We are a small workshop that builds teaching robots for university laboratories. Several customers teach planetary exploration and want a six-wheeled rocker-bogie rover that students can drive, program and repair.

1. Volume is 20 rovers a year, in small batches. We print and machine; we have no money for moulds and nobody who welds. One person must be able to assemble a rover with hand tools.
2. It is a middle-priced product: well below a research platform, but not a toy.
3. It must stand on a shelf 750 mm long and 700 mm wide, with 330 mm of height.
4. Mass is at most 7.5 kg without payload, so that one person can carry it.
5. It carries 1 kg of instruments on top of the body.
6. It works on floors, gravel and packed earth, dry, at 0 to 40 °C.
7. All six wheels stay on the ground when any one stands on a 60 mm stone. The body clears the ground by at least 120 mm.
8. Loaded, it climbs a 15° slope and a 60 mm step.
9. It reaches 0.25 m/s on a flat floor.
10. It turns on the spot without dragging any wheel sideways.
11. It runs from the packs that we stock: 7.4 V, 5,200 mAh, 138 x 47 x 25 mm, with a built-in protection and balancing board and an XT60 plug. One pack lasts an hour of mixed driving. It charges in place, and comes out by hand with the rover on its wheels.
12. It carries our usual computer and the sensor board that stacks on it: 85 x 56 mm, four M2.5 holes on 58 x 49 mm, 5 V supply.
13. One switch cuts all drive power.
14. A student can replace a failed motor with hex keys, and we want to stock few kinds of spares.

The designer's answer:

**What the ground asks for**

With its payload the rover may weigh about 8.05 kg, or 79 N. At rest I allow a quarter of that, 20 N, on any one wheel. For a bump I double it: 40 N on one wheel, and the whole 79 N on one side. A wheel that catches sideways adds 0.6 × 40 = 24 N at the ground.

The 15° slope pulls with 79 × sin 15° = 20 N. On wheels of 60 mm radius that is 20 × 0.06 / 6 = 0.2 N m each. The step is harder. It is as high as the axle, so a wheel has to haul itself up the vertical face by friction, which takes up to 20 × 0.06 = 1.2 N m for a moment.

I make the wheels 120 mm across and 100 wide, on a wheelbase of 530. Larger wheels would climb better but need more torque and more shelf.

**Ten motors of one kind**

Skid steering would save four motors, but it drags the wheels sideways, which the brief forbids. So the four corners steer and the middle pair stays straight. Turning about the middle axle needs 52° at the front (atan 287/227) and 47° at the rear (atan 243/224). I give the steering ±60°.

Gearmotors with separate drivers would mean ten driver channels and two kinds of spare. A serial bus servo holds its own driver, turns endlessly or to an angle, and needs three wires. The one I choose gives 0.6 N m lastingly, 1.7 N m stalled and 330°/s on 7.4 V. All ten sit in the same bracket with the same coupler.

A wheel bolted straight to the servo would put its load on the servo's small output. Each wheel therefore has its own 8 mm stainless shaft in two 608 bearings. In a bump the shaft's outer clip groove, 7 mm at the root and 28 mm from the middle of the tread, sees (40 × 28 + 24 × 60) / 33.7 = 76 MPa. The servo fits inside the wheel, and the steering axis passes through the middle of the tread, so driving force does not twist the steering. At the corners the weight goes through the lower steering bearing and its clip into the knuckle, not through the servo.

**Keeping the body level**

The two rockers need a link that gives the body their mean pitch. Bevel gears would do it, but their backlash would rock the body. I use a bar across the top with a turnbuckle to each rocker. If the body's 33 N acts about 100 mm behind the rocker pivots, each turnbuckle carries 33 × 100 / (2 × 59.5) = 28 N. The deck and its load lie ahead of the pivots and ease this. One turn of both turnbuckles trims the body by about a degree.

A 60 mm stone under a front wheel tilts that side by asin(60/383) = 9°, and the body takes half. Under a middle wheel it turns the bogie about 20° against its rocker. The stops stand at ±18.5° for the rockers and ±30° for the bogies. The rocker stops act on the body's own mounts, so an extreme twist does not end in the bar.

The rocker shaft is the most heavily bent of the shafts. The wheels stand about 90 mm outboard of its mount, so 79 N gives 7.1 N m and, on 7.95 mm, 144 MPa. The 24 N sideways at a front wheel, 200 mm below the shaft and 203 ahead, adds 4.8 N m to that and 4.9 square to it: together 12.9 N m, or 261 MPa. Stainless 303, which serves for the other shafts, yields at about 240. The two rocker shafts are therefore of 17-4 PH stainless, aged to H1025, which yields at about 1,000.

**Beams and printed joints**

A folded sheet body would be stiff, but it fixes every position. I build a frame of 15 mm aluminium beams. Only the four lengthwise ones are slotted, because the rocker mounts, bar supports and battery rails are set along them. The others are square tube with a 3 mm wall, which holds one diameter of M3 thread, so no nuts are needed inside.

The joints are printed in PETG. At 20 rovers a year no mould pays, and PETG keeps its shape well above 40 °C. Printing asks for a chosen direction in each piece: in rockers, bogies and knuckles the layers run along the arms that bend. Printed holes are not accurate enough for shafts, so shaft bores are reamed to 8 mm. Bearing pockets are printed at 22.4 mm with crush ribs that grip the 22 mm ring. The wheels are sintered in PA12, since the powder carries the spokes and the 48 wavy bars during the build.

All 30 bearings are 608s, ordered with seals on both sides (2RS), and all 28 shaft clips are one size.

**Power and leads**

Ten stalled servos and the 5 V converter draw 10 × 2.4 + 1.1 = 25 A, so the main fuse and the switch are for 30 A. Each side has its own 10 A fuse and feed. The fuses are specified, but their places on the power board have still to be drawn before release. The leads follow the beams under ties. They hang in loops at the steered corners, and a bight inside the frame lets each bogie pivot rise and fall.

The pack lies high in its box and slides out over the rear rail once two thumb screws are undone and the lid is off. That also opens the way to the fuses.

**Building and repairing it**

The slotted beams are loaded with nuts before the corner posts close their ends. The cross beams join the two sides, then come the battery box and the bar. Each suspension side is built on the bench and slides onto its rocker shaft, where one clip holds it. The deck goes on with the switch already in it. Wheels and harness come last.

To change a wheel servo, a student takes off the wheel's three bolts, loosens one set screw, undoes two bracket screws, pulls the plug, slides the module inboard off the shaft and takes it out sideways.

**Check against the brief**

- Volume, tooling, labour: met. No moulds or welds; hand tools and a soldering iron assemble it.
- Price: not costed. Parts, bought-in work and hours must be added up before release.
- Shelf: met, at 650 x 620 x 283 mm. With the corners turned, the length stays under 690.
- Mass: to be weighed. The estimate is 7.05 kg, without the knuckle covers and any brakes. Together they may add 0.45 kg, which would use up the 7.5 kg, raise the loads above by 6% and turn no verdict.
- Payload: met. Slot nuts can't be added once the corner posts are on, so the instruments get a deck with 28 holes for M3: a 2 mm aluminium sheet of 275 x 116 mm, laser-cut to order. It lies on the upper side beams ahead of the bar, since lid and pack are lifted out behind, and costs 0.17 kg. With 1 kg in the middle it bends by 10 × 245³ / (48 × 69,000 × 77) = 0.6 mm. The rocker shafts see 261 MPa of about 1,000. Instruments must not overhang the deck's rear edge or its sides, where the bar and the rockers' levers move.
- Surroundings: missed on gravel, and on packed earth wherever stones lie loose; open on dry floors until the servos' heat is known. The 608s are sealed, and a 1.5 mm disc closes each wheel between its spokes, where stones would get in. The inboard side is open, and a small stone can jam between knuckle and rim, which stand 3.6 mm apart at the tightest. Each knuckle needs a removable cover over that side; its shape round the knuckle and the servo's lead, and its fixing, have to be worked out. Whether the drive servos stay cool enough in there at 40 °C is to be tested.
- Stone and clearance: met. The stone takes 20° of the bogies' 30° and 4.5° of the rockers' 18.5°. The lowest screw heads under the body are 141 mm up, against 120.
- Slope: torque met, 0.2 against 0.6 N m. The grip of hard nylon bars is to be tested. Without power only gear friction holds the rover on a slope, so it may run into someone. That friction must be measured against the 0.2 N m; if it isn't clearly more, the wheels need brakes that close without power, which add mass and draw current as long as they are held open.
- Step: missed. The 1.2 N m lies between lasting and stalled torque, so the climb has to be tested, but the set screws can't be trusted with it. They are the weak link: their tips resist at a 1.15 mm lever, which without friction means about 1 kN on an insert in plastic. A bolt through the shaft must replace them in couplers, hubs and steering knuckles; the shaft's strength at its hole has to be worked out, and so does the way the hole lines up with printed pieces, which a flat forgives.
- Speed: met. 55 rpm gives 0.35 m/s unloaded, and still 0.28 at 6 V. There, at 0.25 m/s, each wheel has 1.4 × (1 − 0.25/0.28) = 0.15 N m left, together 15 N or a fifth of the weight; rolling on a floor takes a few hundredths.
- Turning on the spot: met, 52° of 60°.
- An hour's driving: to be tested. The pack holds 38 W h and the computer's branch takes 8 W, which leaves each servo 0.4 A on average, and less if brakes have to be held open.
- Pack out by hand, charging in place: met, with two thumb screws, and an XT60 charging plug on the upper left beam that bypasses the switch through a 5 A fuse.
- Computer: met, on its own hole pattern.
- Switch: met, but it also shuts down the computer. Inside the frame it would be awkward to reach on a moving rover, so it sits on top, in the deck's right front corner, well ahead of the bar. Its leads come out through a grommet in the front of the battery box. Instruments must leave that corner free.
- Repair and spares: met as drawn, with one servo, one bearing and one clip size. The covers and through bolts must come off with hex keys too.

Some other weaknesses stay open. The printed sockets will give a little, so the corners may lean inward under load; the lean must be measured, and the sockets stiffened if it makes the wheels drag. Set screws need retightening now and then, until the through bolts replace them. The servos' potentiometers give no true count of wheel travel; the customers must be asked whether their courses need encoders.

**Stones, step and stopping: still to be drawn**

The covers, brakes and bolts called for under surroundings, slope and step aren't in the model that follows yet. All three hold up its release.

design.py (build123d, millimetres) builds the pieces and their assembly, and ends with product, the parts list, where each made piece names the folder of its shop programs. Its other words: bodies: what moves as one, the first standing still; joins: how the copies of a body hold; joints: a tree, each at 0 in the pose drawn; stops: copies that meet at the end of a range; loops: pins that close a linkage; rolls: how it runs on the floor; cables: drawn only; order: each copy with the way it comes from, and how far; show: about six seconds of the product at work; along: threaded on before the wire is fixed; carries: the load of its use; yearly: how many are made in a year; spec: the ratings, loads, sizes and flows of such a product; drives: what moves each axis. Part 1 of 3:

FILE: design.py
"""Six-wheeled rocker-bogie rover: ten bus servos, printed joints, 15 mm aluminium beams. Front is +y, right is +x."""

import math
from collections import defaultdict
from functools import cache

from build123d import *


# ---- Standard parts
M3_HOLE, M3_BORE = 3.4, 7.6                     # clearance hole; counterbore for head and washer
PRESS = 0.05                                    # interference of a press fit
INSERT_D, INSERT_L = 4, 4                       # M3 heat-set insert
INSERT_HOLE = INSERT_D - PRESS
LONG_INSERT_L, INSERT_WELL, IRON_HOLE = 5.7, 4.5, 5   # a set screw's insert, its distance from the axis, and the way in for the iron
STUD_D, STUD_L, STUD_HEAD_D, STUD_HEAD_T = 5, 8, 7, 0.6   # headed M3 heat-set insert under a rod end's ball
THIN_NUT_T, DOWEL_D, DOWEL_L, DOWEL_HOLE = 1.5, 3, 20, 2.98   # ISO 4035 M3; ISO 2338 dowel and its press fit
WASHER_T, NUT_AF, NUT_T = 0.5, 5.5, 2.4
BEARING_BORE, BEARING_D, BEARING_W = 8, 22, 7   # 608, sealed on both sides (2RS)
POCKET_D, RIB_TIPS_D, CRUSH_RIB_D = 22.4, 21.92, 4   # a printed pocket grips its 608 by crush ribs
SHOULDER_D, INNER_RING_D = 19, 12               # shoulders that touch one ring of a 608 only
SHAFT_D, SHAFT_BORE, FLAT = 7.95, 8, 3.2        # FLAT: from the axis to a set screw's flat
GROOVE_D, GROOVE_W, CLIP_T = 7, 0.95, 0.9       # DIN 6799 size 7
LEAD_IN = 0.5
END_PLAY = 0.3                                  # between two clips or shoulders with a printed length between them

# ---- Beams and the sockets that hold them
BEAM, TUBE_WALL = 15, 3                         # the wall holds one diameter of M3 thread
HALF = BEAM / 2
SIDE_BEAM_L, CROSS_BEAM_L, DIFF_BEAM_L = 385, 245, 238
FRONT_BEAM_L, ROCKER_BEAM_L, MIDDLE_BEAM_L, REAR_BEAM_L = 182, 161, 122, 117
SLOT_OPEN, SLOT_W, SLOT_LIP, SLOT_FLOOR = 3.4, 5.8, 6.4, 2.85   # lip and floor from the beam's axis
FLANGE, PLAY, SOCKET_L, LONG_SOCKET_L = 3.5, 0.3, 31, 36
PUSH, CHANNEL_LEAD = 0.2, 0.8                   # play of a beam between two screwed cheeks; lead-in of a channel
SEAT = HALF + FLANGE                            # from a beam's axis to the face under a washer
PAIR_PITCH, TRIPLE_PITCH = 12.5, 20
END_HOLES = (11.5, 11.5 + PAIR_PITCH)           # from a beam's end
TRIPLE = (-TRIPLE_PITCH, 0, TRIPLE_PITCH)

# ---- Body
SIDE_X, CROSS_Y = (CROSS_BEAM_L + BEAM) / 2, (SIDE_BEAM_L + BEAM) / 2
BODY_Z, LEVEL = 195, 39                         # the beams lie LEVEL above and below BODY_Z
UPPER_Z, LOWER_Z = BODY_Z + LEVEL, BODY_Z - LEVEL
POST_OUT, POST_ARM, POST_CHAMFER = 13, 39, 22
POST_HOLES = (-30, -10, 10)
MOUNT_TOP, MOUNT_FOOT, MOUNT_INNER_X = 27, 34, 109

# ---- Wheels and axes, right side
WHEEL_R, WHEEL_W, WHEEL_CROWN = 60, 100, 2.7
RIBS, RIB_H, RIB_WAVE = 48, 1.3, 3
RIM_WALL, SPOKES, SPOKE_T, WEB_T = 2.2, 6, 4, 1.5   # WEB_T: the disc that closes the wheel between its spokes
HUB_D, HUB_L, HUB_BOLT_R, HUB_BOLTS = 36, 10, 13, (30, 150, 270)
FRONT_WHEEL, MIDDLE_WHEEL, REAR_WHEEL = Vector(227, 275, WHEEL_R), Vector(260, -12, WHEEL_R), Vector(224, -255, WHEEL_R)
ROCKER_AT, ROCKER_W, ROCKER_R = Vector(165, 72, 200), 30, 17
BOGIE_AT, BOGIE_W, BOGIE_R = Vector(190, -108, 141), 36, 15.5
BOGIE_END_X, BOGIE_GAP = 150, 1.5
ROCKER_BEAM_X, MIDDLE_BEAM_X = 163, 197
STEER_RANGE, BOGIE_RANGE, DIFF_RANGE, ROCKER_RANGE = 60, 30, 6.5, 18.5
TOOTH_R, TOOTH_ANGLE = 26, 40                   # the bogie's stop
LUG_R, LUG_ANGLE, LUG_W = (22.5, 32), 36, 7     # the rocker's stop, a lug on its mount between two teeth
CRADLE_HALF, CRADLE_FLOOR, CRADLE_TUNNEL = 9, 20.5, 18.5   # seat of the leg's connector on the bogie hub
LEG_PLUG_X, CRADLE_TIES = 1, {"Lead tie": -14, "Connector tie": 9}   # from the hub's middle, outward

# ---- Shafts
WHEEL_SHAFT_L, STEER_SHAFT_L, BOGIE_SHAFT_L, ROCKER_SHAFT_L, ROD_L = 50, 61, 67, 84, 300
COUPLED, COUPLER_D, COUPLER_L = 9, 22, 15       # COUPLED: length of shaft in the coupler
HOUSED = COUPLED + 1                            # from a shaft's coupled end to its first bearing
SET_AT = COUPLED / 2
ROCKER_SHAFT_X, BOGIE_SHAFT_X = 104, 146        # inboard ends

# ---- LX-16A servo: z from the horn's face to the back, x from the output to the tail
SERVO_NOSE, SERVO_TAIL, SERVO_HALF = -10.3, 34.9, 12.35
SERVO_FRONT, SERVO_SHOULDER, SERVO_BACK = 4, 10, 34.5
SERVO_SCREWS = [(x, y) for x in (8.5, 28) for y in (-10.2, 10.2)]
SERVO_PORTS, PORT_FLOOR = ((12.5, -5.5), (12.5, 5.5)), 27
HORN_D, HORN_T, HORN_SCREW_R, HORN_SEAT = 20, 2.5, 7.5, 13
HORN_SCREWS = [(HORN_SCREW_R * math.cos(math.radians(a)), HORN_SCREW_R * math.sin(math.radians(a))) for a in (45, 135, 225, 315)]
BRACKET_X, BRACKET_HALF, BRACKET_Z = (-15.2, 39.8), 16.5, (7.5, 25)
BRACKET_HOLES, BRACKET_HOLE_Z = (-11.7, 36.3), 17

# ---- Knuckles: z outward along the axle from the wheel's middle, x up
WHEEL_SPAN = 17                                 # between the wheel shaft's clips
HOUSING_W = WHEEL_SPAN - END_PLAY
HUB_Z = HOUSED + WHEEL_SPAN + 1
HORN_Z = COUPLED - COUPLER_L
KNUCKLE_HALF, KNUCKLE_ROOF, KNUCKLE_CHIN = BRACKET_HALF + FLANGE, 46, -17
KNUCKLE_BACK, KNUCKLE_LEG, KNUCKLE_NOSE, KNUCKLE_ARM, KNUCKLE_ROOM = -74, -57, 19, 15, -52

# ---- Corners
BLOCK_Z, BLOCK_HALF, BLOCK_OUT, CORNER_WALL = 140, 15.5, 17.5, 5.5
STEER_SPAN = 35                                 # between the steering shaft's clips
BLOCK_H = STEER_SPAN - END_PLAY
STEER_SHAFT_TOP = BLOCK_Z + STEER_SPAN + HOUSED
STEER_HORN_Z = STEER_SHAFT_TOP - HORN_Z
KNUCKLE_TOP = BLOCK_Z - CLIP_T - WHEEL_R
KNUCKLE_SET = KNUCKLE_TOP - KNUCKLE_ARM / 2

# ---- Differential
DIFF_AT = Vector(0, -12, 259.5)
DIFF_DROP = DIFF_AT.Z - UPPER_Z                 # from the rod down to its beam's axis
DIFF_HOUSING, DIFF_CAP_H, SUPPORT_H = (15, 24), 16.5, 6.5
DIFF_SEATS = {1: SUPPORT_H + END_PLAY, -1: SUPPORT_H}   # from the rod to the upper and the lower bearing
SUPPORT_D, SUPPORT_STEP, RELIEF_D, RELIEF_W = 14, 0.5, 7.4, 0.8   # the rod support's body, and the relief at its pins' shoulders
SPIGOT_D, SPIGOT_H, WINDOW_ANGLE = 26.8, 1.5, 9   # the ring that centres the two housings; the swing that their windows leave the rod
DIFF_SCREWS = [(x, y) for x in (-7, 7) for y in (-17.5, 17.5)]
DIFF_FOOT_HOLES = (-PAIR_PITCH / 2, PAIR_PITCH / 2)
BRACE_END, BRACE_TIP, BRACE_R, BRACE_EYE, BRACE_T, BRACE_GAP = 118, 14, 45, 33, 6.3, 0.2
BRACE_BOLTS = [(s * x, t * y) for x, y in ((108, 8.5), (38, 9)) for s in (1, -1) for t in (1, -1)] + [(0, 39), (0, -39)]
LINK_X, LINK_L, LINK_D, LINK_SET, LINK_BORE_L = 134, 26, 22, 8, 16.3
BALL_D, BALL_HALF, ROD_END_L = 8, 5, 22
EYE_THREAD, ROD_THREAD = 12, (13, 27)           # depth of a rod end's thread; the rod's thread, from the ball's centre: 3 of travel each way
LEVER_X = 155
LEVER_BALL = Vector(LEVER_X, ROCKER_AT.Y, DIFF_AT.Z)
LINK_BALL = Vector(LINK_X + LINK_L + STUD_HEAD_T + BALL_HALF, DIFF_AT.Y, DIFF_AT.Z)
TURNBUCKLE_L = (LEVER_BALL - LINK_BALL).length

# ---- Deck for the instruments, on the upper side beams ahead of the differential's bar
DECK_Y, DECK_Z, DECK_T, DECK_SCREWS = (40, 156), UPPER_Z + HALF, 2, (52, 144)
DECK_GRID = [(x, y) for x in range(-100, 51, 25) for y in (60, 85, 110, 135)]
SWITCH_AT = (100, 130)                          # x and y on the deck

# ---- Battery box on its two angles
ANGLE, ANGLE_T, ANGLE_L = 20, 2, CROSS_BEAM_L + 2 * BEAM
FRONT_ANGLE_Y, REAR_ANGLE_Y, ANGLE_HOLE = 12, -81, 12
BOX_W, BOX_D, BOX_H, BOX_WALL, LID_T, LID_SPIGOT = 150, 73, 58, 2.4, 7, 4
BOX_AT = Vector(6, FRONT_ANGLE_Y - ANGLE_T, LOWER_Z + HALF + ANGLE_T)   # middle of the lower front edge
BOX_SCREWS, BOX_SCREW_Z, EAR_T = (-85, 85), 11, 3   # through an ear at each end
LID_SCREWS, LID_SCREW_Y, LID_BOSS = (-50, 50), -2.5, 9   # thumb screws through the rear angle
LID_DRAW = 8                                    # back to the rear angle, before the lid lifts past the pack
BATTERY, BATTERY_Y, BATTERY_Z = (138, 47, 25), -53, 28   # the pack lies high, to slide out over the rear angle
METER_AT, PANEL_Z, SWITCH_EXIT = 10, 41, (37, 32)   # on the box's front; the switch's leads leave at SWITCH_EXIT, x and z
SWITCH_BODY, METER_BODY = (28, 22), (24, 12)    # panel cut-outs of a KCD4 rocker switch and a voltmeter
SWITCH_BLADES, SWITCH_DEPTH = (-5.5, 5.5), 17
BOARD_W, BOARD_H, BOARD_T, BOARD_HOLES = 120, 30, 1.6, ((-56, -3), (5, -3), (56, -3))
BOARD_Z, BOARD_BOSS = 17.8, 24                  # its plugs and fuses face the lid, under the pack
# No plug fits a socket of another kind: width, thickness, height of the socket, length of the plug's grip, pitch
CONNECTORS = {"Pack": (15.6, 8.1, 12, 10, 7.2), "Feed": (10.2, 5.2, 9, 9, 5), "Charge": (7.9, 8.5, 9.4, 6, 3.96),
              "Converter": (7.4, 5.8, 7, 4, 2.5), "Meter": (5.9, 4.5, 6, 3, 2), "Leg": (14, 7, 16, 10, 4.2)}
# Kind and place of each socket, its pins one above the other; the meter's is on the board's back
BOARD_PORTS = {"pack": ("Pack", 47, -1), "right feed": ("Feed", -45, 2.8), "left feed": ("Feed", -45, -8.6),
               "charge": ("Charge", 18, -8.8), "converter": ("Converter", -9.5, -9), "meter": ("Meter", -9.5, 1)}
PIN_HOLES = {"Pack": 4.5, "Feed": 1.8, "Charge": 1.7, "Converter": 1, "Meter": 0.75, "Switch": 3}
SWITCH_PADS = ((33.5, 8), (40.5, 8))            # the switch's leads are soldered in from the back
GROMMET_AT, GROMMET_HOLE, GROMMET_BORE = (-54, 14), 18, 14   # y and z on the box's left wall; the leads pass with their plugs on
PACK_COIL_AT, PACK_COIL_R, PACK_COIL_Z = (14, -62, 0), 12, (15.3, 22.3)   # spare length of the pack's leads, one rising turn under the pack

# ---- Computer holder on the upper rear beam
HOLDER_AT = Vector(-20, -CROSS_Y, UPPER_Z)
HOLDER_HALF, HOLDER_REAR, HOLDER_FRONT, HOLDER_TOP, HOLDER_T, UPRIGHT_TOP = 32, -50, 64, 15, 4, 48
SADDLE_HALF, SADDLE_TIE = 46, 40
PI_AT, PI_YAW, PI_POST, PI_T, HAT_GAP = (-3, 0), -12, 6, 1.5, 11
PI_HOLES = [(x, y) for x in (-39, 19) for y in (-24.5, 24.5)]   # Raspberry Pi pattern, 58 x 49, M2.5
USB_Y = (1, 19)
CONVERTER_Z, CONVERTER_HOLES, CONVERTER_POST = 34, [(x, z) for x in (-25, 25) for z in (-9, 9)], 3
HANGER_AT, HANGER_DROP, HANGER_T, HANGER_SCREWS = (-1, 14), 78, 6, (5, 21)
ADAPTER_AT, ADAPTER_HOLES = (22, 13), [(x, y) for x in (-13, 13) for y in (-11, 11)]
TIE_W, TIE_T = 3.6, 1
LEAD_D, BRANCH_D = 3.6, 3.2                     # a leg's feed of 2 x 1 mm2; a servo's lead of 2 x 0.75 mm2 and a data core
CROSS_TIE, SIDE_TIE = -13, -136                 # where the legs' leads are tied to the lower beams
PLUG_TIE, CHARGE_D = -78, 2.2                   # where the charging plug's leads are tied to the upper rear beam, and their diameter
KNUCKLE_TIE, PLUG_L, XT60_H = 55, 7, 8.1
CONNECTOR_L, CONNECTOR_W, CONNECTOR_H = 20, 10, 5.4   # a mated bus plug and socket in a wheel's lead

X, Y, Z = Vector(1, 0, 0), Vector(0, 1, 0), Vector(0, 0, 1)
CUT = Mode.SUBTRACT


def beam_plane(start, toward):
    """A beam's own axes: x along it from its end, z its upper face."""
    along = (Vector(toward) - Vector(start)).normalized()
    return Plane(start, x_dir=along, z_dir=Z - along * along.Z)


def far_end(plane, length, up=1):
    return Plane(plane.origin + plane.x_dir * length, x_dir=-plane.x_dir, z_dir=plane.z_dir * up)


def seen_from(plane, origin):
    return Plane(plane.origin - origin, x_dir=plane.x_dir, z_dir=plane.z_dir)


def beam_from_bogie(x, slope, gap):
    along = Vector(0, math.cos(math.radians(slope)), math.sin(math.radians(slope)))
    start = Vector(x, BOGIE_AT.Y, BOGIE_AT.Z) + along * gap
    return beam_plane(start, start + along)


# The middle beam's upper face lies under the fixed knuckle's roof.
TO_AXLE = Vector(0, MIDDLE_WHEEL.Y - BOGIE_AT.Y, MIDDLE_WHEEL.Z - BOGIE_AT.Z)
MIDDLE_SLOPE = math.degrees(math.atan2(TO_AXLE.Z, TO_AXLE.Y) + math.asin((KNUCKLE_ROOF - SEAT) / TO_AXLE.length))
FRONT_BEAM = beam_plane((164, 87, 206), (223, 253, 163))
ROCKER_BEAM = beam_from_bogie(ROCKER_BEAM_X, 22, 10.5)
MIDDLE_BEAM = beam_from_bogie(MIDDLE_BEAM_X, MIDDLE_SLOPE, 15)
REAR_BEAM = beam_plane((188, -121, 143), (211, -234, 161))
FRONT_SOCKET = far_end(FRONT_BEAM, FRONT_BEAM_L)
REAR_SOCKET = far_end(REAR_BEAM, REAR_BEAM_L, -1)   # screwed from below, as the servo wall stands over it
MIDDLE_DRIVE = Plane(MIDDLE_WHEEL, x_dir=MIDDLE_BEAM.z_dir, z_dir=X)
MIDDLE_SOCKET = Plane(MIDDLE_DRIVE.location.inverse() * far_end(MIDDLE_BEAM, MIDDLE_BEAM_L).location)


# ---------------------------------------------------------------- features

def block(x, y, z, mode=Mode.ADD, at=Plane.XY):
    """A box between two values on each axis."""
    with Locations(at.location * Pos(sum(x) / 2, sum(y) / 2, sum(z) / 2)):
        Box(abs(x[1] - x[0]), abs(y[1] - y[0]), abs(z[1] - z[0]), mode=mode)


def boss(d, start, way, length, mode=Mode.ADD):
    with Locations(Plane(start, z_dir=way)):
        Cylinder(d / 2, length, align=(Align.CENTER, Align.CENTER, Align.MIN), mode=mode)


def hole(d, start, way, length):
    boss(d, start, way, length, CUT)


def outline(plane, points, radius=0):
    with BuildSketch(plane) as sketch:
        Polygon(*points, align=None)
        if radius:
            fillet(sketch.vertices(), radius)
    return sketch.sketch


def prism(plane, points, span, mode=Mode.ADD, radius=0):
    extrude(outline(plane.offset(span[0]), points, radius), span[1] - span[0], dir=plane.z_dir, mode=mode)


def turned(start, way, points, mode=Mode.ADD):
    """A body of revolution from (radius, height) points."""
    axes = Plane(start, z_dir=way)
    revolve(outline(Plane(start, x_dir=axes.x_dir, z_dir=-axes.y_dir), points), Axis(start, way), mode=mode)


def cut_corners(x, y, c):
    """The corners of a rectangle, chamfered by c."""
    (x0, x1), (y0, y1) = x, y
    return [(x0 + c, y0), (x1 - c, y0), (x1, y0 + c), (x1, y1 - c), (x1 - c, y1), (x0 + c, y1), (x0, y1 - c), (x0, y0 + c)]


def corners(x, y):
    return [(x[0], y[0]), (x[1], y[0]), (x[1], y[1]), (x[0], y[1])]


def polar(r, angle):
    return r * math.cos(math.radians(angle)), r * math.sin(math.radians(angle))


def hexagon(across_flats, at=(0, 0)):
    return [(at[0] + x, at[1] + y) for x, y in (polar(across_flats / math.sqrt(3), a) for a in range(0, 360, 60))]


def bore(d, start, way, length, lead=LEAD_IN):
    """A through bore with a lead-in at each mouth."""
    r = d / 2
    turned(start, way, [(0, 0), (r + lead, 0), (r, lead), (r, length - lead), (r + lead, length), (0, length)], CUT)


def bearing_pocket(mouth, way, roof=None, hanging=False):
    """A printed pocket for a 608, with crush ribs and a lead-in. One that is printed lying has a pointed roof toward roof, and no rib there;
    one that is printed with its mouth down ends in a cone. So no support stands on a face that the bearing meets."""
    r, tips, axes = POCKET_D / 2, RIB_TIPS_D / 2, Plane(mouth, x_dir=roof, z_dir=way)
    with BuildSketch(axes) as section:
        Circle(r)
        if roof:
            foot, top = polar(r, 45)[0], r + LEAD_IN
            Polygon((foot, -foot), (top, top - 2 * foot), (top, 2 * foot - top), (foot, foot), align=None)
        with Locations([polar(tips + CRUSH_RIB_D / 2, a) for a in ((52, 90, 135, 180, 225, 270, 308) if roof else range(20, 360, 45))]):
            Circle(CRUSH_RIB_D / 2, mode=CUT)
    corner = BEARING_D / 2 + BEARING_W
    extrude(section.sketch, corner - r if hanging else BEARING_W, dir=way, mode=CUT)
    turned(mouth, way, [(0, 0), (r + LEAD_IN, 0), (r - LEAD_IN, 2 * LEAD_IN), (0, 2 * LEAD_IN)], CUT)
    if hanging:
        turned(mouth, way, [(0, corner - r), (r, corner - r), (SHOULDER_D / 2, corner - SHOULDER_D / 2), (0, corner - SHOULDER_D / 2)], CUT)


def bearing_seats(start, way, length, roof=None):
    """A pocket at each end, and between them a shoulder for the outer rings. Without a roof the piece is printed on start."""
    hole(SHOULDER_D, start, way, length)
    bearing_pocket(Vector(start), way, roof, hanging=not roof)
    bearing_pocket(Vector(start) + way * length, -way, roof)


def channel(plane, floor, mouth, span, play=PUSH):
    """Room for a beam between two cheeks, with a lead-in on each."""
    w, flare = HALF + play / 2, mouth - math.copysign(CHANNEL_LEAD, mouth - floor)
    prism(plane, [(-w, floor), (w, floor), (w, flare), (w + CHANNEL_LEAD, mouth), (-w - CHANNEL_LEAD, mouth), (-w, flare)], span, CUT)


def sector(r0, r1, a0, a1, span):
    """Part of a ring about x; angles from straight down."""
    section = Plane((0, 0, 0), x_dir=X, z_dir=X.cross(Vector(0, *polar(1, a0 - 90))))
    revolve(outline(section, corners(span, (r0, r1))), Axis.X, a1 - a0)


def screw_seat(seat, out, depth=FLANGE, room=12):
    """M3 clearance hole under a seat, and room for the head above it."""
    hole(M3_HOLE, seat, -out, depth + 0.1)
    hole(M3_BORE, seat, out, room)


def set_screw_seat(on_axis, out, reach):
    """The insert goes in from the bore's side, so that tightening seats it deeper. The iron brings it straight through the opposite wall,
    whose hole runs on as a well that keeps the melt out of the reamed bore."""
    hole(INSERT_HOLE, on_axis, out, INSERT_WELL + LONG_INSERT_L)
    hole(3.2, on_axis, out, reach)
    hole(IRON_HOLE, Vector(on_axis) + out * INSERT_WELL, -out, INSERT_WELL + reach)


def socket_screws(plane, side):
    """Seats and directions of a socket's four screws: two on top, two on its closed side."""
    return [(plane.origin + plane.x_dir * s + out * SEAT, out) for out in (plane.z_dir, plane.y_dir * side) for s in END_HOLES]


def section_at(plane, s, section):
    return [tuple(plane.from_local_coords((s, y, z))) for y, z in section]


def sleeve(plane, side, back, length=SOCKET_L, closed=False, root=()):
    """The wall round a beam's end, chamfered at its mouth; it widens in flat facets to the points of root."""
    (y0, y1), (z0, z1) = sorted((side * SEAT, -side * (SEAT + PLAY if closed else HALF))), (-SEAT - PLAY, SEAT)
    section, mouth = cut_corners((y0, y1), (z0, z1), 1), cut_corners((y0 + 1, y1 - 1), (z0 + 1, z1 - 1), 1)
    ConvexPolyhedron([*root, *section_at(plane, -back, section), *section_at(plane, length - 1, section), *section_at(plane, length, mouth)])


def socket(plane, side, length=SOCKET_L, closed=False, room=12, opening=14):
    """The screws draw the beam into the corner between top and closed side; the other faces have play."""
    (y0, y1), (z0, z1) = sorted((side * HALF, -side * (HALF + (PLAY if closed else opening)))), (-HALF - PLAY, HALF)
    block((-PLAY, 70), (y0, y1), (z0, z1), CUT, plane)
    flare = corners((y0 - LEAD_IN, y1 + LEAD_IN), (z0 - LEAD_IN, z1 + LEAD_IN))
    ConvexPolyhedron(section_at(plane, length - LEAD_IN, corners((y0, y1), (z0, z1))) + section_at(plane, length, flare), mode=CUT)
    for seat, out in socket_screws(plane, side):
        screw_seat(seat, out, room=room)


def blunt(part, *ways):
    """Takes the sharp tips off slanted walls, square to each way."""
    for way in ways:
        tip = max(Vector(v).dot(way) for v in part.vertices())
        split(part.part, Plane(way * (tip - 0.4), z_dir=way), Keep.BOTTOM)


def mirrored(part, about=Plane.YZ):
    with BuildPart() as other:
        mirror(part, about)
    return other.part


# ---------------------------------------------------------------- beams and shafts

def slot_profile():
    """The outline of a 15 x 15 slotted profile for M3 nuts."""
    face = [(HALF, -HALF + 0.5), (HALF, -SLOT_OPEN / 2), (SLOT_LIP, -SLOT_OPEN / 2), (SLOT_LIP, -SLOT_W / 2), (SLOT_FLOOR + 1.05, -SLOT_W / 2), (SLOT_FLOOR, -1.85)]
    face += [(a, -b) for a, b in reversed(face)]
    return [p for c, s in ((1, 0), (0, 1), (-1, 0), (0, -1)) for p in [(a * c - b * s, a * s + b * c) for a, b in face]]


@cache
def make_side_beam():
    with BuildPart() as beam:
        prism(Plane.YZ, slot_profile(), (-SIDE_BEAM_L / 2, SIDE_BEAM_L / 2))
    return beam.part


def tube_holes(length, faces=(Z, Y, -Y), middle=()):
    # Mouth and inward direction of each M3 hole of a square tube
    ends = [*END_HOLES, *(length - s for s in END_HOLES)]
    return [(X * s + out * HALF, -out) for out in faces for s in ends] + [(X * (length / 2 + s) + Y * k * HALF, -Y * k) for s in middle for k in (1, -1)]


TUBES = {"Cross beam": (CROSS_BEAM_L, (Z, Y)), "Differential beam": (DIFF_BEAM_L, (Z, -Y), DIFF_FOOT_HOLES), "Front beam": (FRONT_BEAM_L,),
         "Rocker beam": (ROCKER_BEAM_L,), "Middle beam": (MIDDLE_BEAM_L,), "Rear beam": (REAR_BEAM_L, (Z, -Z, Y, -Y))}


def square_tube(length, *holes):
    with BuildPart() as tube:
        with BuildSketch(Plane.YZ):
            Rectangle(BEAM, BEAM)
            Rectangle(BEAM - 2 * TUBE_WALL, BEAM - 2 * TUBE_WALL, mode=CUT)
        extrude(amount=length)
        for mouth, way in tube_holes(length, *holes):
            hole(3, mouth, way, TUBE_WALL)
    return tube.part


def make_cross_beam():
    return square_tube(*TUBES["Cross beam"])


def make_differential_beam():
    return square_tube(*TUBES["Differential beam"])


def make_front_beam():
    return square_tube(*TUBES["Front beam"])


def make_rocker_beam():
    return square_tube(*TUBES["Rocker beam"])


def make_middle_beam():
    return square_tube(*TUBES["Middle beam"])


def make_rear_beam():
    return square_tube(*TUBES["Rear beam"])


def angle_holes(front):
    feet = [(Vector(s * SIDE_X, ANGLE_HOLE, ANGLE_T), -Z) for s in (1, -1)]
    if front:
        return feet + [(Vector(-BOX_AT.X - x, 0, ANGLE_T + BOX_SCREW_Z), Y) for x in BOX_SCREWS]
    return feet + [(Vector(BOX_AT.X + x, BOX_AT.Y - BOX_D + LID_SCREW_Y - REAR_ANGLE_Y, ANGLE_T), -Z) for x in LID_SCREWS]


def tray_angle(front):
    with BuildPart() as angle:
        prism(Plane.YZ, [(0, 0), (ANGLE, 0), (ANGLE, ANGLE_T), (ANGLE_T, ANGLE_T), (ANGLE_T, ANGLE), (0, ANGLE)], (-ANGLE_L / 2, ANGLE_L / 2))
        for mouth, way in angle_holes(front):
            hole(M3_HOLE, mouth, way, ANGLE_T)
    return angle.part


def make_front_angle():
    return tray_angle(True)


def make_rear_angle():
    return tray_angle(False)


def make_deck():
    """A sheet with the rover's x and y; z = 0 lies on the beams."""
    w = SIDE_X + HALF
    with BuildPart() as sheet:
        prism(Plane.XY, corners((-w, w), DECK_Y), (0, DECK_T), radius=5)
        for x, y in DECK_GRID + [(s * SIDE_X, y) for s in (1, -1) for y in DECK_SCREWS]:
            hole(M3_HOLE, (x, y, 0), Z, DECK_T)
        with Locations((*SWITCH_AT, DECK_T / 2)):
            Box(SWITCH_BODY[0] - PRESS, SWITCH_BODY[1] - PRESS, DECK_T, mode=CUT)
    return sheet.part


def groove_pair(first, last):
    """Where two grooves start whose clips bear on faces at first and last."""
    return first - GROOVE_W, last


# Length, groove starts, and flats as (angle, middle, width)
SHAFTS = {"Wheel shaft": (WHEEL_SHAFT_L, groove_pair(HOUSED, HOUSED + WHEEL_SPAN), ((0, SET_AT, 6), (0, HUB_Z + HUB_L / 2, 6))),
          "Steering shaft": (STEER_SHAFT_L, groove_pair(HOUSED, HOUSED + STEER_SPAN), ((0, SET_AT, 6), (90, STEER_SHAFT_TOP - WHEEL_R - KNUCKLE_SET, 6))),
          "Rocker shaft": (ROCKER_SHAFT_L, groove_pair(MOUNT_INNER_X - ROCKER_SHAFT_X, ROCKER_AT.X + ROCKER_W / 2 + END_PLAY - ROCKER_SHAFT_X), ()),
          "Bogie shaft": (BOGIE_SHAFT_L, groove_pair(BOGIE_END_X - BOGIE_SHAFT_X, BOGIE_AT.X + BOGIE_W / 2 + END_PLAY - BOGIE_SHAFT_X), ())}


def shaft(length, grooves, flats):
    with BuildPart() as part:
        boss(SHAFT_D, (0, 0, 0), Z, length)
        chamfer(part.edges().filter_by(GeomType.CIRCLE), LEAD_IN)
        for z in grooves:
            turned((0, 0, z), Z, corners((GROOVE_D / 2, SHAFT_D), (0, GROOVE_W)), CUT)
        for angle, z, width in flats:
            block((FLAT, SHAFT_D), (-SHAFT_D, SHAFT_D), (z - width / 2, z + width / 2), CUT, Plane.XY.rotated((0, 0, angle)))
    return part.part


def make_wheel_shaft():
    return shaft(*SHAFTS["Wheel shaft"])


def make_steering_shaft():
    return shaft(*SHAFTS["Steering shaft"])


def make_rocker_shaft():
    return shaft(*SHAFTS["Rocker shaft"])


def make_bogie_shaft():
    return shaft(*SHAFTS["Bogie shaft"])


def make_differential_rod():
    with BuildPart() as rod:
        boss(SHAFT_D, (0, 0, -ROD_L / 2), Z, ROD_L)
        chamfer(rod.edges().filter_by(GeomType.CIRCLE), LEAD_IN)
        # The dowel's hole lies where bending leaves the rod unstressed
        hole(DOWEL_D, (-SHAFT_D, 0, 0), X, 2 * SHAFT_D)
    return rod.part


# ---------------------------------------------------------------- body

def post_screws(along):
    """Seats and directions of the screws into the beams that run along x or y; the origin is where the beams' axes cross."""
    return [(along * -(HALF + s) + Z * level * LEVEL + out * SEAT, out) for level in (1, -1) for out in (X + Y - along, Z * level) for s in END_HOLES]


@cache
def make_corner_post():
    o, a, c, top = POST_OUT, -POST_ARM, POST_OUT - POST_CHAMFER, LEVEL + SEAT
    with BuildPart() as post:
        prism(Plane.XY, [(a, o), (c, o), (o, c), (o, a), (-10, a), (-17, -17), (a, -10)], (-top, top))
        chamfer(post.edges().filter_by(Axis.Z, reverse=True), 0.8)
        prism(Plane.XY, [(a - 1, HALF), (c - 2.3, HALF), (HALF, c - 2.3), (HALF, a - 1), (a - 1, a - 1)], (-24, 24), CUT)
        window = [(a - 15, -30.5), (-13.5, -24.5), (-13.5, 24.5), (a - 15, 30.5)]
        prism(Plane.XZ, window, (-20, 50), CUT, radius=10)
        prism(Plane.YZ, window, (-50, 20), CUT, radius=10)
        for level in (1, -1):
            z = (level * (LEVEL - HALF - PLAY), level * (LEVEL + HALF))
            block((a - 1, HALF), (a - 1, -HALF + PLAY), z, CUT)
            block((a - 1, -HALF + PLAY), (a - 1, HALF), z, CUT)
            lead, (z0, z1) = CHANNEL_LEAD, sorted(z)
            flare = [(across, along, h) for along, grow in ((a, lead), (a + lead, 0)) for across in (a, HALF + grow) for h in (z0 - grow, z1 + grow)]
            ConvexPolyhedron(flare, mode=CUT)
            ConvexPolyhedron([(along, across, h) for across, along, h in flare], mode=CUT)
        for seat, out in post_screws(X) + post_screws(Y):
            screw_seat(seat, out)
        for z in POST_HOLES:
            hole(M3_HOLE, (5, 5, z), (-1, -1, 0), 14)
    return post.part


def mount_screws():
    return [(Vector(s * SEAT, y, z - ROCKER_AT.Z), X * s) for z in (UPPER_Z, LOWER_Z) for s in (1, -1) for y in TRIPLE]


@cache
def make_rocker_mount():
    top, foot = UPPER_Z + HALF - ROCKER_AT.Z, LOWER_Z - HALF - ROCKER_AT.Z
    inner, outer = MOUNT_INNER_X - SIDE_X, ROCKER_AT.X - ROCKER_W / 2 - SIDE_X
    with BuildPart() as mount:
        prism(Plane.YZ, [(-MOUNT_FOOT, foot), (MOUNT_FOOT, foot), (MOUNT_TOP, top), (-MOUNT_TOP, top)], (-SEAT, SEAT), radius=3)
        turned((0, 0, 0), X, [(0, inner), (9, inner), (19, -SEAT), (19, SEAT), (12, outer - 1), (INNER_RING_D / 2, outer - 1), (INNER_RING_D / 2, outer), (0, outer)])
        sector(10, LUG_R[1], -LUG_ANGLE / 2, LUG_ANGLE / 2, (HALF + 1, outer - 1))
        sector(*LUG_R, -LUG_ANGLE / 2, LUG_ANGLE / 2, (outer - 1, outer + LUG_W))
        channel(Plane.XZ, top - BEAM, top, (-40, 40))
        channel(Plane.XZ, foot + BEAM, foot, (-40, 40))
        bore(SHAFT_BORE, (inner, 0, 0), X, outer - inner)
        for seat, out in mount_screws():
            hole(M3_HOLE, seat, -out, FLANGE)
    return mount.part


def nut_clip(stations):
    # Keeps M3 nuts spaced in a slot, with z = 0 at the inside of the slot's lips
    w, floor = SLOT_W / 2 - 0.2, SLOT_FLOOR - SLOT_LIP + 0.2
    with BuildPart() as clip:
        prism(Plane.YZ, [(-w, -0.2), (-w, floor + 0.95), (-w + 0.95, floor), (w - 0.95, floor), (w, floor + 0.95), (w, -0.2)], (min(stations) - 5, max(stations) + 5))
        for s in stations:
            prism(Plane.XY, hexagon(NUT_AF + 0.3, (s, 0)), (-NUT_T - 0.15, 0), CUT)
            hole(3.2, (s, 0, 0), -Z, 5)
    return clip.part


def make_two_nut_clip():
    return nut_clip((-PAIR_PITCH / 2, PAIR_PITCH / 2))


def make_three_nut_clip():
    return nut_clip(TRIPLE)


# ---------------------------------------------------------------- wheel, drive and steering

def tread_radius(z):
    """Over the bars."""
    return WHEEL_R - WHEEL_CROWN * (2 * z / WHEEL_W) ** 2


def barrel(depth):
    """What lies within the tread, depth under the tops of its bars."""
    end = WHEEL_W / 2
    with BuildSketch(Plane.XZ) as section:
        with BuildLine():
            ThreePointArc(*[(tread_radius(z) - depth, z) for z in (-end, 0, end)])
            Polyline((tread_radius(end) - depth, end), (0, end), (0, -end), (tread_radius(end) - depth, -end))
        make_face()
    return section.sketch


@cache
def make_wheel():
    end, web = WHEEL_W / 2, HUB_Z + HUB_L
    rim = tread_radius(end) - RIB_H - 1
    with BuildPart() as bar:
        for k in range(11):
            z = WHEEL_W * (k / 10 - 0.5)
            r, wave = tread_radius(z), math.degrees(RIB_WAVE / WHEEL_R) * math.sin(2 * math.pi * z / WHEEL_W)
            with BuildSketch(Plane.XY.offset(z).rotated((0, 0, wave))):
                Polygon((r - RIB_H - 0.7, -1.2), (r, -0.5), (r, 0.5), (r - RIB_H - 0.7, 1.2), align=None)
        loft()
    with BuildPart() as wheel:
        revolve(barrel(RIB_H), Axis.Z)
        revolve(barrel(RIB_H + RIM_WALL), Axis.Z, mode=CUT)
        turned((0, 0, 0), Z, [(rim - 4.5, end), (rim - 4.5, end - 2), (rim, end - 7), (rim, end)])
        boss(HUB_D, (0, 0, web), Z, end - web)
        with BuildSketch() as spoke:
            with BuildLine():
                path = ThreePointArc(polar(HUB_D / 2 - 2, 0), polar(36, 4), polar(rim - SPOKE_T / 2 + 0.6, 30))
            SlotArc(path, SPOKE_T)
        with BuildSketch(Plane.XY.offset(web + 1)) as spokes:
            with PolarLocations(0, SPOKES):
                add(spoke.sketch)
        extrude(spokes.sketch, end - web - 1)
        turned((0, 0, 0), Z, corners((HUB_D / 2 - 1, rim + 0.5), (web + 1, web + 1 + WEB_T)))
        bore(SHAFT_BORE, (0, 0, web), Z, end - web)
        for angle in HUB_BOLTS:
            screw_seat(Vector(*polar(HUB_BOLT_R, angle), web + 6), Z, depth=6)
        with PolarLocations(0, RIBS):
            add(bar.part)
    return wheel.part


@cache
def make_hub():
    with BuildPart() as hub:
        boss(HUB_D, (0, 0, 0), Z, HUB_L)
        chamfer(hub.edges().filter_by(GeomType.CIRCLE), LEAD_IN)
        bore(SHAFT_BORE, (0, 0, 0), Z, HUB_L)
        set_screw_seat((0, 0, HUB_L / 2), X, HUB_D)
        for angle in HUB_BOLTS:
            hole(INSERT_HOLE, (*polar(HUB_BOLT_R, angle), 0), Z, INSERT_L)
            hole(M3_HOLE, (*polar(HUB_BOLT_R, angle), 0), Z, HUB_L)
    return hub.part


@cache
def make_coupler():
    """z = 0 is the face on the horn; the shaft enters from above."""
    with BuildPart() as coupler:
        boss(COUPLER_D, (0, 0, 0), Z, COUPLER_L)
        chamfer(coupler.edges().filter_by(GeomType.CIRCLE), 0.4)
        bore(SHAFT_BORE, (0, 0, 0), Z, COUPLER_L, 0.4)
        set_screw_seat((0, 0, COUPLER_L - COUPLED + SET_AT), X, COUPLER_D)
        for x, y in HORN_SCREWS:
            hole(2.2, (x, y, 0), Z, HORN_SEAT)
            hole(4.2, (x, y, HORN_SEAT), Z, COUPLER_L)
    return coupler.part


@cache
def make_servo_bracket():
    with BuildPart() as bracket:
        prism(Plane.XY, corners(BRACKET_X, (-BRACKET_HALF, BRACKET_HALF)), BRACKET_Z, radius=1)
        prism(Plane.XY, cut_corners((SERVO_NOSE - PLAY, SERVO_TAIL + PLAY), (-SERVO_HALF - PLAY, SERVO_HALF + PLAY), 3.7), (SERVO_SHOULDER, BRACKET_Z[1]), CUT)
        hole(HORN_D + 0.6, (0, 0, 0), Z, SERVO_SHOULDER)
        block((0, SERVO_TAIL - 0.7), (-8, 8), (0, SERVO_SHOULDER), CUT)
        for x, y in SERVO_SCREWS:
            hole(2.2, (x, y, 0), Z, SERVO_SHOULDER)
        for x in BRACKET_HOLES:
            for side in (1, -1):
                hole(INSERT_HOLE, (x, side * BRACKET_HALF, BRACKET_HOLE_Z), Y * -side, INSERT_L + 1)
    return bracket.part


KNUCKLE_SIDE = Plane((0, 0, 0), x_dir=Z, z_dir=Y)   # sketches: outward, up


def drive_seat():
    # Hollows a knuckle for its servo module and bores it for the wheel's bearings
    block((KNUCKLE_CHIN - 1, BRACKET_X[1] + 0.5), (-BRACKET_HALF, KNUCKLE_HALF + 1), (KNUCKLE_ROOM, HOUSED), CUT)
    bearing_seats((0, 0, HOUSED), Z, HOUSING_W, roof=Y)
    for x in BRACKET_HOLES:
        hole(M3_HOLE, (x, -KNUCKLE_HALF, HORN_Z - BRACKET_HOLE_Z), Y, FLANGE)


def knuckle_foot():
    face = HOUSED + HOUSING_W
    return [(face, KNUCKLE_ROOF), (face, KNUCKLE_CHIN), (-29, KNUCKLE_CHIN), (KNUCKLE_BACK, KNUCKLE_ROOF - 4)]


@cache
def make_steering_knuckle():
    under = KNUCKLE_TOP - KNUCKLE_ARM
    with BuildPart() as knuckle:
        with BuildSketch(KNUCKLE_SIDE) as side:
            Polygon(*knuckle_foot(), (KNUCKLE_BACK, KNUCKLE_TOP), (KNUCKLE_NOSE, KNUCKLE_TOP), (KNUCKLE_NOSE, under), (KNUCKLE_LEG, under), (KNUCKLE_LEG, KNUCKLE_ROOF), align=None)
            fillet(side.vertices().group_by(Axis.X)[0], 19)
            fillet([v for v in side.vertices() if abs(v.X - KNUCKLE_LEG) < 0.01], 4)
        extrude(amount=KNUCKLE_HALF, both=True)
        chamfer(knuckle.edges().filter_by(Axis.Y, reverse=True), 1)
        drive_seat()
        bore(SHAFT_BORE, (under, 0, 0), X, KNUCKLE_ARM)
        set_screw_seat((KNUCKLE_SET, 0, 0), Y, KNUCKLE_HALF)
        for side in (1, -1):
            hole(6, (KNUCKLE_SET, side * (KNUCKLE_HALF - 2), 0), Y * side, 2)
    return knuckle.part


@cache
def make_right_fixed_knuckle():
    with BuildPart() as knuckle:
        prism(KNUCKLE_SIDE, knuckle_foot() + [(KNUCKLE_BACK, KNUCKLE_ROOF)], (-KNUCKLE_HALF, KNUCKLE_HALF))
        sleeve(MIDDLE_SOCKET, -1, 3, closed=True)
        drive_seat()
        socket(MIDDLE_SOCKET, -1, closed=True)
    return knuckle.part


def make_left_fixed_knuckle():
    return mirrored(make_right_fixed_knuckle(), Plane.XZ)


def corner_origin(wheel):
    return Vector(wheel.X, wheel.Y, BLOCK_Z)


def corner(wheel, beam_end, tail):
    """Steering block with its servo wall and beam socket; tail is the way in y to the rover's middle."""
    plane, wall = seen_from(beam_end, corner_origin(wheel)), -BRACKET_HALF - CORNER_WALL
    servo = STEER_HORN_Z - BLOCK_Z
    top, reach = servo + BRACKET_Z[1], BRACKET_X[1] + 1
    with BuildPart() as part:
        prism(Plane.XY, corners((wall, BLOCK_OUT), (-BLOCK_HALF, BLOCK_HALF)), (0, BLOCK_H), radius=1)
        sleeve(plane, -1, -6, root=[(x, tail * (BLOCK_HALF - 1), z) for x in (wall, BLOCK_OUT) for z in (2, BLOCK_H)])
        prism(Plane.YZ, [(tail * y, z) for y, z in ((-BLOCK_HALF, 24), (-BLOCK_HALF, top - 3), (3 - BLOCK_HALF, top), (reach - 3, top), (reach, top - 3), (reach, 24))], (wall, -BRACKET_HALF))
        prism(Plane.XZ, [(-BRACKET_HALF, BLOCK_H), (-BRACKET_HALF + 3, BLOCK_H), (-BRACKET_HALF, BLOCK_H + 3)], (-BLOCK_HALF, BLOCK_HALF))
        socket(plane, -1, room=45 if tail < 0 else 20, opening=25)
        blunt(part, -X, Y * tail)
        bearing_seats((0, 0, 0), Z, BLOCK_H)
        for y in BRACKET_HOLES:
            hole(M3_HOLE, (wall, tail * y, servo + BRACKET_HOLE_Z), X, CORNER_WALL)
    return part.part


@cache
def make_right_front_corner():
    return corner(FRONT_WHEEL, FRONT_SOCKET, -1)


def make_left_front_corner():
    return mirrored(make_right_front_corner())


@cache
def make_right_rear_corner():
    return corner(REAR_WHEEL, REAR_SOCKET, 1)


def make_left_rear_corner():
    return mirrored(make_right_rear_corner())


# ---------------------------------------------------------------- rocker and bogie

@cache
def make_right_rocker():
    front, rear = seen_from(FRONT_BEAM, ROCKER_AT), seen_from(far_end(ROCKER_BEAM, ROCKER_BEAM_L), ROCKER_AT)
    w, lever, top = ROCKER_W / 2, LEVER_X - ROCKER_AT.X, LEVER_BALL.Z - BALL_HALF - STUD_HEAD_T - ROCKER_AT.Z
    with BuildPart() as rocker:
        hub = [(x, y, z) for x in (-w, w) for y, z in cut_corners((-ROCKER_R, ROCKER_R), (-ROCKER_R, ROCKER_R + 2), 9)]
        sole = [rear.from_local_coords((LONG_SOCKET_L - 2, 0, z)) for z in (1 - SEAT - PLAY, SEAT - 1)]
        sleeve(rear, -1, -6, LONG_SOCKET_L, closed=True, root=hub + [(-w, p.Y, p.Z) for p in sole])
        sleeve(front, 1, -6, closed=True, root=hub)
        loft([outline(Plane.XY.offset(z), cut_corners((-w, x), (-y, y), 1.5)) for z, x, y in ((14, 7, 22), (22, 1, 14), (34, -2, 9.5), (top, 2 * lever + w, 4.5))], ruled=True)
        socket(rear, -1, LONG_SOCKET_L, closed=True)
        socket(front, 1, closed=True, room=16)
        blunt(rocker, Y, -Y, -Z)
        stop = ROCKER_RANGE + LUG_ANGLE / 2
        for first in (stop, -stop - LUG_ANGLE):
            sector(ROCKER_R - 3, LUG_R[1], first, first + LUG_ANGLE, (-w, 12 - w))
        hole(BEARING_D + 4, (w, 0, 0), X, 10)
        bearing_seats((-w, 0, 0), X, ROCKER_W)
        hole(STUD_D - PRESS, (lever, 0, top), -Z, STUD_L + 1)
        # The insert's hole is printed lying, so it has a pointed roof, which the melt fills
        foot = polar((STUD_D - PRESS) / 2, 45)[0]
        prism(Plane.XY, [(lever, 0), (lever + foot, -foot), (lever + 2 * foot, 0), (lever + foot, foot)], (top - STUD_L - 1, top), CUT)
    return rocker.part


def make_left_rocker():
    return mirrored(make_right_rocker())


@cache
def make_right_bogie_end():
    """The rocker's end of the bogie pivot; it holds the shaft."""
    plane, inner, face = seen_from(ROCKER_BEAM, BOGIE_AT), BOGIE_END_X - BOGIE_AT.X, -BOGIE_W / 2 - BOGIE_GAP
    with BuildPart() as end:
        boss(2 * BOGIE_R, (inner, 0, 0), X, face - inner)
        chamfer(end.edges().filter_by(GeomType.CIRCLE), 0.8)
        boss(INNER_RING_D, (face, 0, 0), X, BOGIE_GAP)
        sleeve(plane, 1, 4, LONG_SOCKET_L)
        sector(BOGIE_R - 2, TOOTH_R, -TOOTH_ANGLE / 2, TOOTH_ANGLE / 2, (inner, face))
        sector(BOGIE_R + 1, TOOTH_R, -TOOTH_ANGLE / 2, TOOTH_ANGLE / 2, (face, face + 8))
        socket(plane, 1, LONG_SOCKET_L)
        blunt(end, Y, Z)
        bore(SHAFT_BORE, (inner, 0, 0), X, face + BOGIE_GAP - inner)
    return end.part


def make_left_bogie_end():
    return mirrored(make_right_bogie_end())


@cache
def make_right_bogie_hub():
    middle, rear, w = seen_from(MIDDLE_BEAM, BOGIE_AT), seen_from(REAR_BEAM, BOGIE_AT), BOGIE_W / 2
    stop = BOGIE_RANGE + TOOTH_ANGLE / 2
    with BuildPart() as hub:
        boss(2 * BOGIE_R, (-w, 0, 0), X, BOGIE_W)
        chamfer(hub.edges().filter_by(GeomType.CIRCLE), 0.8)
        sleeve(middle, -1, -6, root=[(x, *polar(BOGIE_R - 0.2, a)) for x in (-7, w - 1) for a in (75, 225)])
        sleeve(rear, 1, -6, root=[(x, *polar(BOGIE_R - 0.2, a)) for x in (-9.5, w - 1) for a in (90, 255)])
        socket(middle, -1)
        socket(rear, 1)
        for first in (stop, -stop - TOOTH_ANGLE):
            sector(BOGIE_R - 3, TOOTH_R, first, first + TOOTH_ANGLE, (-w, -w + 8))
        blunt(hub, Y, -Y, Z, -Z)
        width, _, height, grip, _ = CONNECTORS["Leg"]
        block((-w, w), (-CRADLE_HALF, CRADLE_HALF), (10, CRADLE_FLOOR + 1))
        block((LEG_PLUG_X - grip - PLAY, LEG_PLUG_X + height + 2), (-(width + PLAY) / 2, (width + PLAY) / 2), (CRADLE_FLOOR, CRADLE_FLOOR + 1), CUT)
        for x in CRADLE_TIES.values():
            block((x - TIE_W / 2 - PLAY, x + TIE_W / 2 + PLAY), (-CRADLE_HALF, CRADLE_HALF), (CRADLE_TUNNEL - TIE_T - 2 * PLAY, CRADLE_TUNNEL), CUT)
        bearing_seats((-w, 0, 0), X, BOGIE_W)
    return hub.part


def make_left_bogie_hub():
    return mirrored(make_right_bogie_hub())


# ---------------------------------------------------------------- differential

DIFF_END_AT = Vector(SIDE_X, 0, UPPER_Z)
DIFF_SOCKET = Plane((DIFF_BEAM_L / 2, DIFF_AT.Y, UPPER_Z), x_dir=-X, z_dir=Z)


def diff_end_screws():
    return [(Y * y + out * SEAT, out) for out in (Z, X) for y in TRIPLE]


@cache
def make_right_differential_end():
    plane, reach = seen_from(DIFF_SOCKET, DIFF_END_AT), TRIPLE_PITCH + 7
    with BuildPart() as end:
        prism(Plane.XZ, cut_corners((-SEAT + PLAY, SEAT), (-HALF - 1, SEAT), 1.5), (-reach, reach))
        sleeve(plane, 1, 3, closed=True)
        prism(Plane.XY, [(-SEAT + 1, -2), (-SEAT + 1, reach - 4), (-36, -2)], (HALF, SEAT))
        block((-HALF - PLAY, HALF), (-40, 40), (-20, HALF), CUT)
        prism(Plane.XZ, [(HALF, -HALF - 1), (HALF + LEAD_IN, -HALF - 1), (HALF, LEAD_IN - HALF - 1)], (-40, 40), CUT)
        socket(plane, 1, closed=True)
        for seat, out in diff_end_screws():
            hole(M3_HOLE, seat, -out, FLANGE)
    return end.part


def make_left_differential_end():
    return mirrored(make_right_differential_end())

def housing_room(way):
    """Bearing pocket, and the window for the rod, which stays clear of it when the rockers meet their stops."""
    seat, turn = DIFF_SEATS[way.Z], math.radians(WINDOW_ANGLE)
    hole(POCKET_D + 2 * LEAD_IN, way * -SPIGOT_H, way, SPIGOT_H + seat)
    bearing_pocket(way * seat, way)
    hole(14, way * seat, way, BEARING_W + 0.8)
    window = (SHAFT_D / 2 + DIFF_HOUSING[0] * math.sin(turn)) / math.cos(turn)
    block((-20, 20), (-window, window), (way.Z * -SPIGOT_H, way.Z * (SHAFT_BORE / 2 + 1)), CUT)


@cache
def make_upper_housing():
    w, d = DIFF_HOUSING
    with BuildPart() as housing:
        with BuildSketch(Plane.YZ):
            with BuildLine():
                Polyline((-d, 4), (-d, 0), (d, 0), (d, 4))
                SagittaArc((d, 4), (9, DIFF_CAP_H), -2.2)
                Line((9, DIFF_CAP_H), (-9, DIFF_CAP_H))
                SagittaArc((-9, DIFF_CAP_H), (-d, 4), -2.2)
            make_face()
        extrude(amount=w, both=True)
        turned((0, 0, 0), -Z, [(0, 0), (SPIGOT_D / 2, 0), (SPIGOT_D / 2, SPIGOT_H - LEAD_IN), (SPIGOT_D / 2 - LEAD_IN, SPIGOT_H), (0, SPIGOT_H)])
        housing_room(Z)
        hole(12, (0, 0, 0), Z, DIFF_CAP_H)
        for x, y in DIFF_SCREWS:
            screw_seat(Vector(x, y, FLANGE), Z, room=DIFF_CAP_H)
    return housing.part


@cache
def make_lower_housing():
    w, d = DIFF_HOUSING
    side = [(d, 0), (d, -7), (SEAT, -DIFF_DROP + 5), (SEAT, -DIFF_DROP - HALF)]
    with BuildPart() as housing:
        prism(Plane.YZ, side + [(-y, z) for y, z in reversed(side)], (-w, w))
        channel(Plane.YZ, -DIFF_DROP + HALF, -DIFF_DROP - HALF, (-w, w))
        hole(SPIGOT_D + PUSH, (0, 0, 0), -Z, SPIGOT_H + PLAY)
        housing_room(-Z)
        for x, y in DIFF_SCREWS:
            hole(INSERT_HOLE, (x, y, 0), -Z, INSERT_L + 1.5)
        for x in DIFF_FOOT_HOLES:
            hole(M3_HOLE, (x, -SEAT, -DIFF_DROP), Y, 2 * SEAT)
    return housing.part


@cache
def make_rod_support():
    # One steel trunnion with a pin in each bearing; the rod passes through it, and a dowel down its axis through both
    pin, end = SHAFT_D / 2, SUPPORT_H + BEARING_W
    half = [(0, end), (pin - LEAD_IN, end), (pin, end - LEAD_IN), (pin, SUPPORT_H + RELIEF_W), (RELIEF_D / 2, SUPPORT_H + RELIEF_W), (RELIEF_D / 2, SUPPORT_H),
            (INNER_RING_D / 2, SUPPORT_H), (INNER_RING_D / 2, SUPPORT_H - SUPPORT_STEP), (SUPPORT_D / 2, SUPPORT_H - SUPPORT_STEP)]
    with BuildPart() as support:
        turned((0, 0, 0), Z, half + [(r, -z) for r, z in reversed(half)])
        hole(SHAFT_BORE, (-SUPPORT_D, 0, 0), X, 2 * SUPPORT_D)
        hole(DOWEL_HOLE, (0, 0, -end), Z, 2 * end)
    return support.part


@cache
def make_brace_half():
    """z = 0 is the rod's axis; the halves stand apart so that the bolts squeeze the rod."""
    bar = 10
    with BuildPart() as brace:
        with BuildSketch(Plane.XY.offset(BRACE_GAP)) as plan:
            Polygon((BRACE_END, -BRACE_TIP), (BRACE_END, BRACE_TIP), (0, BRACE_R + 2), (-BRACE_END, BRACE_TIP), (-BRACE_END, -BRACE_TIP), (0, -BRACE_R - 2), align=None)
            fillet(plan.vertices().group_by(Axis.X)[1], BRACE_R)
            with BuildSketch(mode=CUT):
                Polygon((100, -BRACE_TIP + 5), (100, BRACE_TIP - 5), (0, BRACE_R + 2 - bar), (-100, BRACE_TIP - 5), (-100, -BRACE_TIP + 5), (0, -BRACE_R - 2 + bar), align=None)
                Circle(BRACE_R - 0.5, mode=CUT)
            Circle(BRACE_EYE, mode=CUT)
        extrude(amount=BRACE_T)
        fillet(brace.edges().group_by(Axis.Z)[-1], 2)
        hole(SHAFT_D, (-ROD_L / 2, 0, 0), X, ROD_L)
        # The groove's crown is relieved to a narrow flat, which the printer bridges
        prism(Plane.YZ, [(-2.7, 2.7), (2.7, 2.7), (1, 4.4), (-1, 4.4)], (-BRACE_END, BRACE_END), CUT)
        for x, y in BRACE_BOLTS:
            hole(M3_HOLE, (x, y, 0), Z, 10)
    return brace.part


@cache
def make_link():
    """The bullet on each end of the rod; z = 0 is its inboard face."""
    r = LINK_D / 2
    with BuildPart() as link:
        with BuildSketch(Plane.XZ):
            with BuildLine():
                Polyline((r, 9), (r, 1), (r - 1, 0), (0, 0), (0, LINK_L), (5, LINK_L))
                TangentArc((r, 9), (5, LINK_L), tangent=(0, 1))
            make_face()
        revolve(axis=Axis.Z)
        turned((0, 0, 0), Z, [(0, 0), (SHAFT_BORE / 2 + LEAD_IN, 0), (SHAFT_BORE / 2, LEAD_IN), (SHAFT_BORE / 2, LINK_BORE_L), (0, LINK_BORE_L + SHAFT_BORE / 2)], CUT)
        set_screw_seat((0, 0, LINK_SET), X, LINK_D)
        hole(STUD_D - PRESS, (0, 0, LINK_L), -Z, STUD_L + 1)
    return link.part


# ---------------------------------------------------------------- battery box and computer holder

@cache
def make_battery_box():
    """Open to the rear; the origin is the middle of its lower front edge."""
    w, t = BOX_W / 2, BOX_WALL
    length, width, height = BATTERY
    with BuildPart() as box:
        prism(Plane.XZ, corners((-w, w), (0, BOX_H)), (0, BOX_D), radius=3)
        block((t - w, w - t), (-t, -BOX_D), (t, BOX_H - t), CUT)
        # The pack slides into two channels and stops on their ends
        for s in (1, -1):
            block((s * (length / 2 - 5), s * (w - t)), (-t, LID_SPIGOT + 1 - BOX_D), (BATTERY_Z - t, BOX_H - t))
        block((-length / 2 - 0.5, length / 2 + 0.5), (BATTERY_Y + width / 2, -BOX_D), (BATTERY_Z, BATTERY_Z + height + 0.5), CUT)
        for x in BOX_SCREWS:
            prism(Plane.XZ, corners((math.copysign(w - t, x), x + math.copysign(7, x)), (BOX_SCREW_Z - 7, BOX_SCREW_Z + 7)), (0, EAR_T), radius=1)
            hole(M3_HOLE, (x, 0, BOX_SCREW_Z), -Y, EAR_T)
        # Posts on webs bring the power board toward the lid
        for x, z in BOARD_HOLES:
            boss(7, (x, -t, BOARD_Z + z), -Y, BOARD_BOSS)
            block((x - 1, x + 1), (-t, 2 - t - BOARD_BOSS), (t, BOARD_Z + z))
            hole(1.7, (x, -t - BOARD_BOSS, BOARD_Z + z), Y, 6.5)
        for x in LID_SCREWS:
            block((x - LID_BOSS / 2 - PLAY, x + LID_BOSS / 2 + PLAY), (-BOX_D, LID_SCREW_Y + LID_BOSS / 2 + PLAY - BOX_D), (0, t), CUT)
        with Locations((METER_AT, -t / 2, PANEL_Z)):
            Box(METER_BODY[0] - PRESS, t, METER_BODY[1] - PRESS, mode=CUT)
        hole(GROMMET_HOLE, (-w, *GROMMET_AT), X, t)
        hole(GROMMET_HOLE, (SWITCH_EXIT[0], 0, SWITCH_EXIT[1]), -Y, t)
    return box.part


@cache
def make_box_lid():
    """y = 0 is the face on the box."""
    w, t = BOX_W / 2, BOX_WALL + PLAY
    with BuildPart() as lid:
        prism(Plane.XZ, corners((-w, w), (0, BOX_H)), (0, LID_T), radius=3)
        chamfer(lid.edges().filter_by(Axis.Y, reverse=True), 0.7)
        block((t - w, w - t), (0, LID_SPIGOT), (BOX_WALL, BOX_H - t))
        block((t + 2 - w, w - t - 2), (2.6 - LID_T, LID_SPIGOT), (t + 2, BOX_H - t - 2), CUT)
        prism(Plane.XZ, corners((3.5 - w, w - 3.5), (3.5, BOX_H - 3.5)), (LID_T - 0.6, LID_T), CUT)
        prism(Plane.XZ, corners((4.7 - w, w - 4.7), (3.5, BOX_H - 4.7)), (LID_T - 0.6, LID_T))
        for x in LID_SCREWS:
            block((x - LID_BOSS / 2, x + LID_BOSS / 2), (2.6 - LID_T, LID_SCREW_Y + LID_BOSS / 2), (0, INSERT_L + 4))
            hole(INSERT_HOLE, (x, LID_SCREW_Y, 0), Z, INSERT_L + 2)
            # Ribs keep the pack in its channels
            block((x - 2, x + 2), (2.6 - LID_T, BOX_D + BATTERY_Y - BATTERY[1] / 2 - PLAY), (BATTERY_Z, BOX_H - t - 2))
        # A ledge for the finger
        block((-w - 4, 1 - w), (-LID_T, 3 - LID_T), (BOX_H / 2, BOX_H - 8))
    return lid.part


PI_PLACE = Pos(*PI_AT, HOLDER_TOP + PI_POST) * Rot(0, 0, PI_YAW - 90)   # on the holder
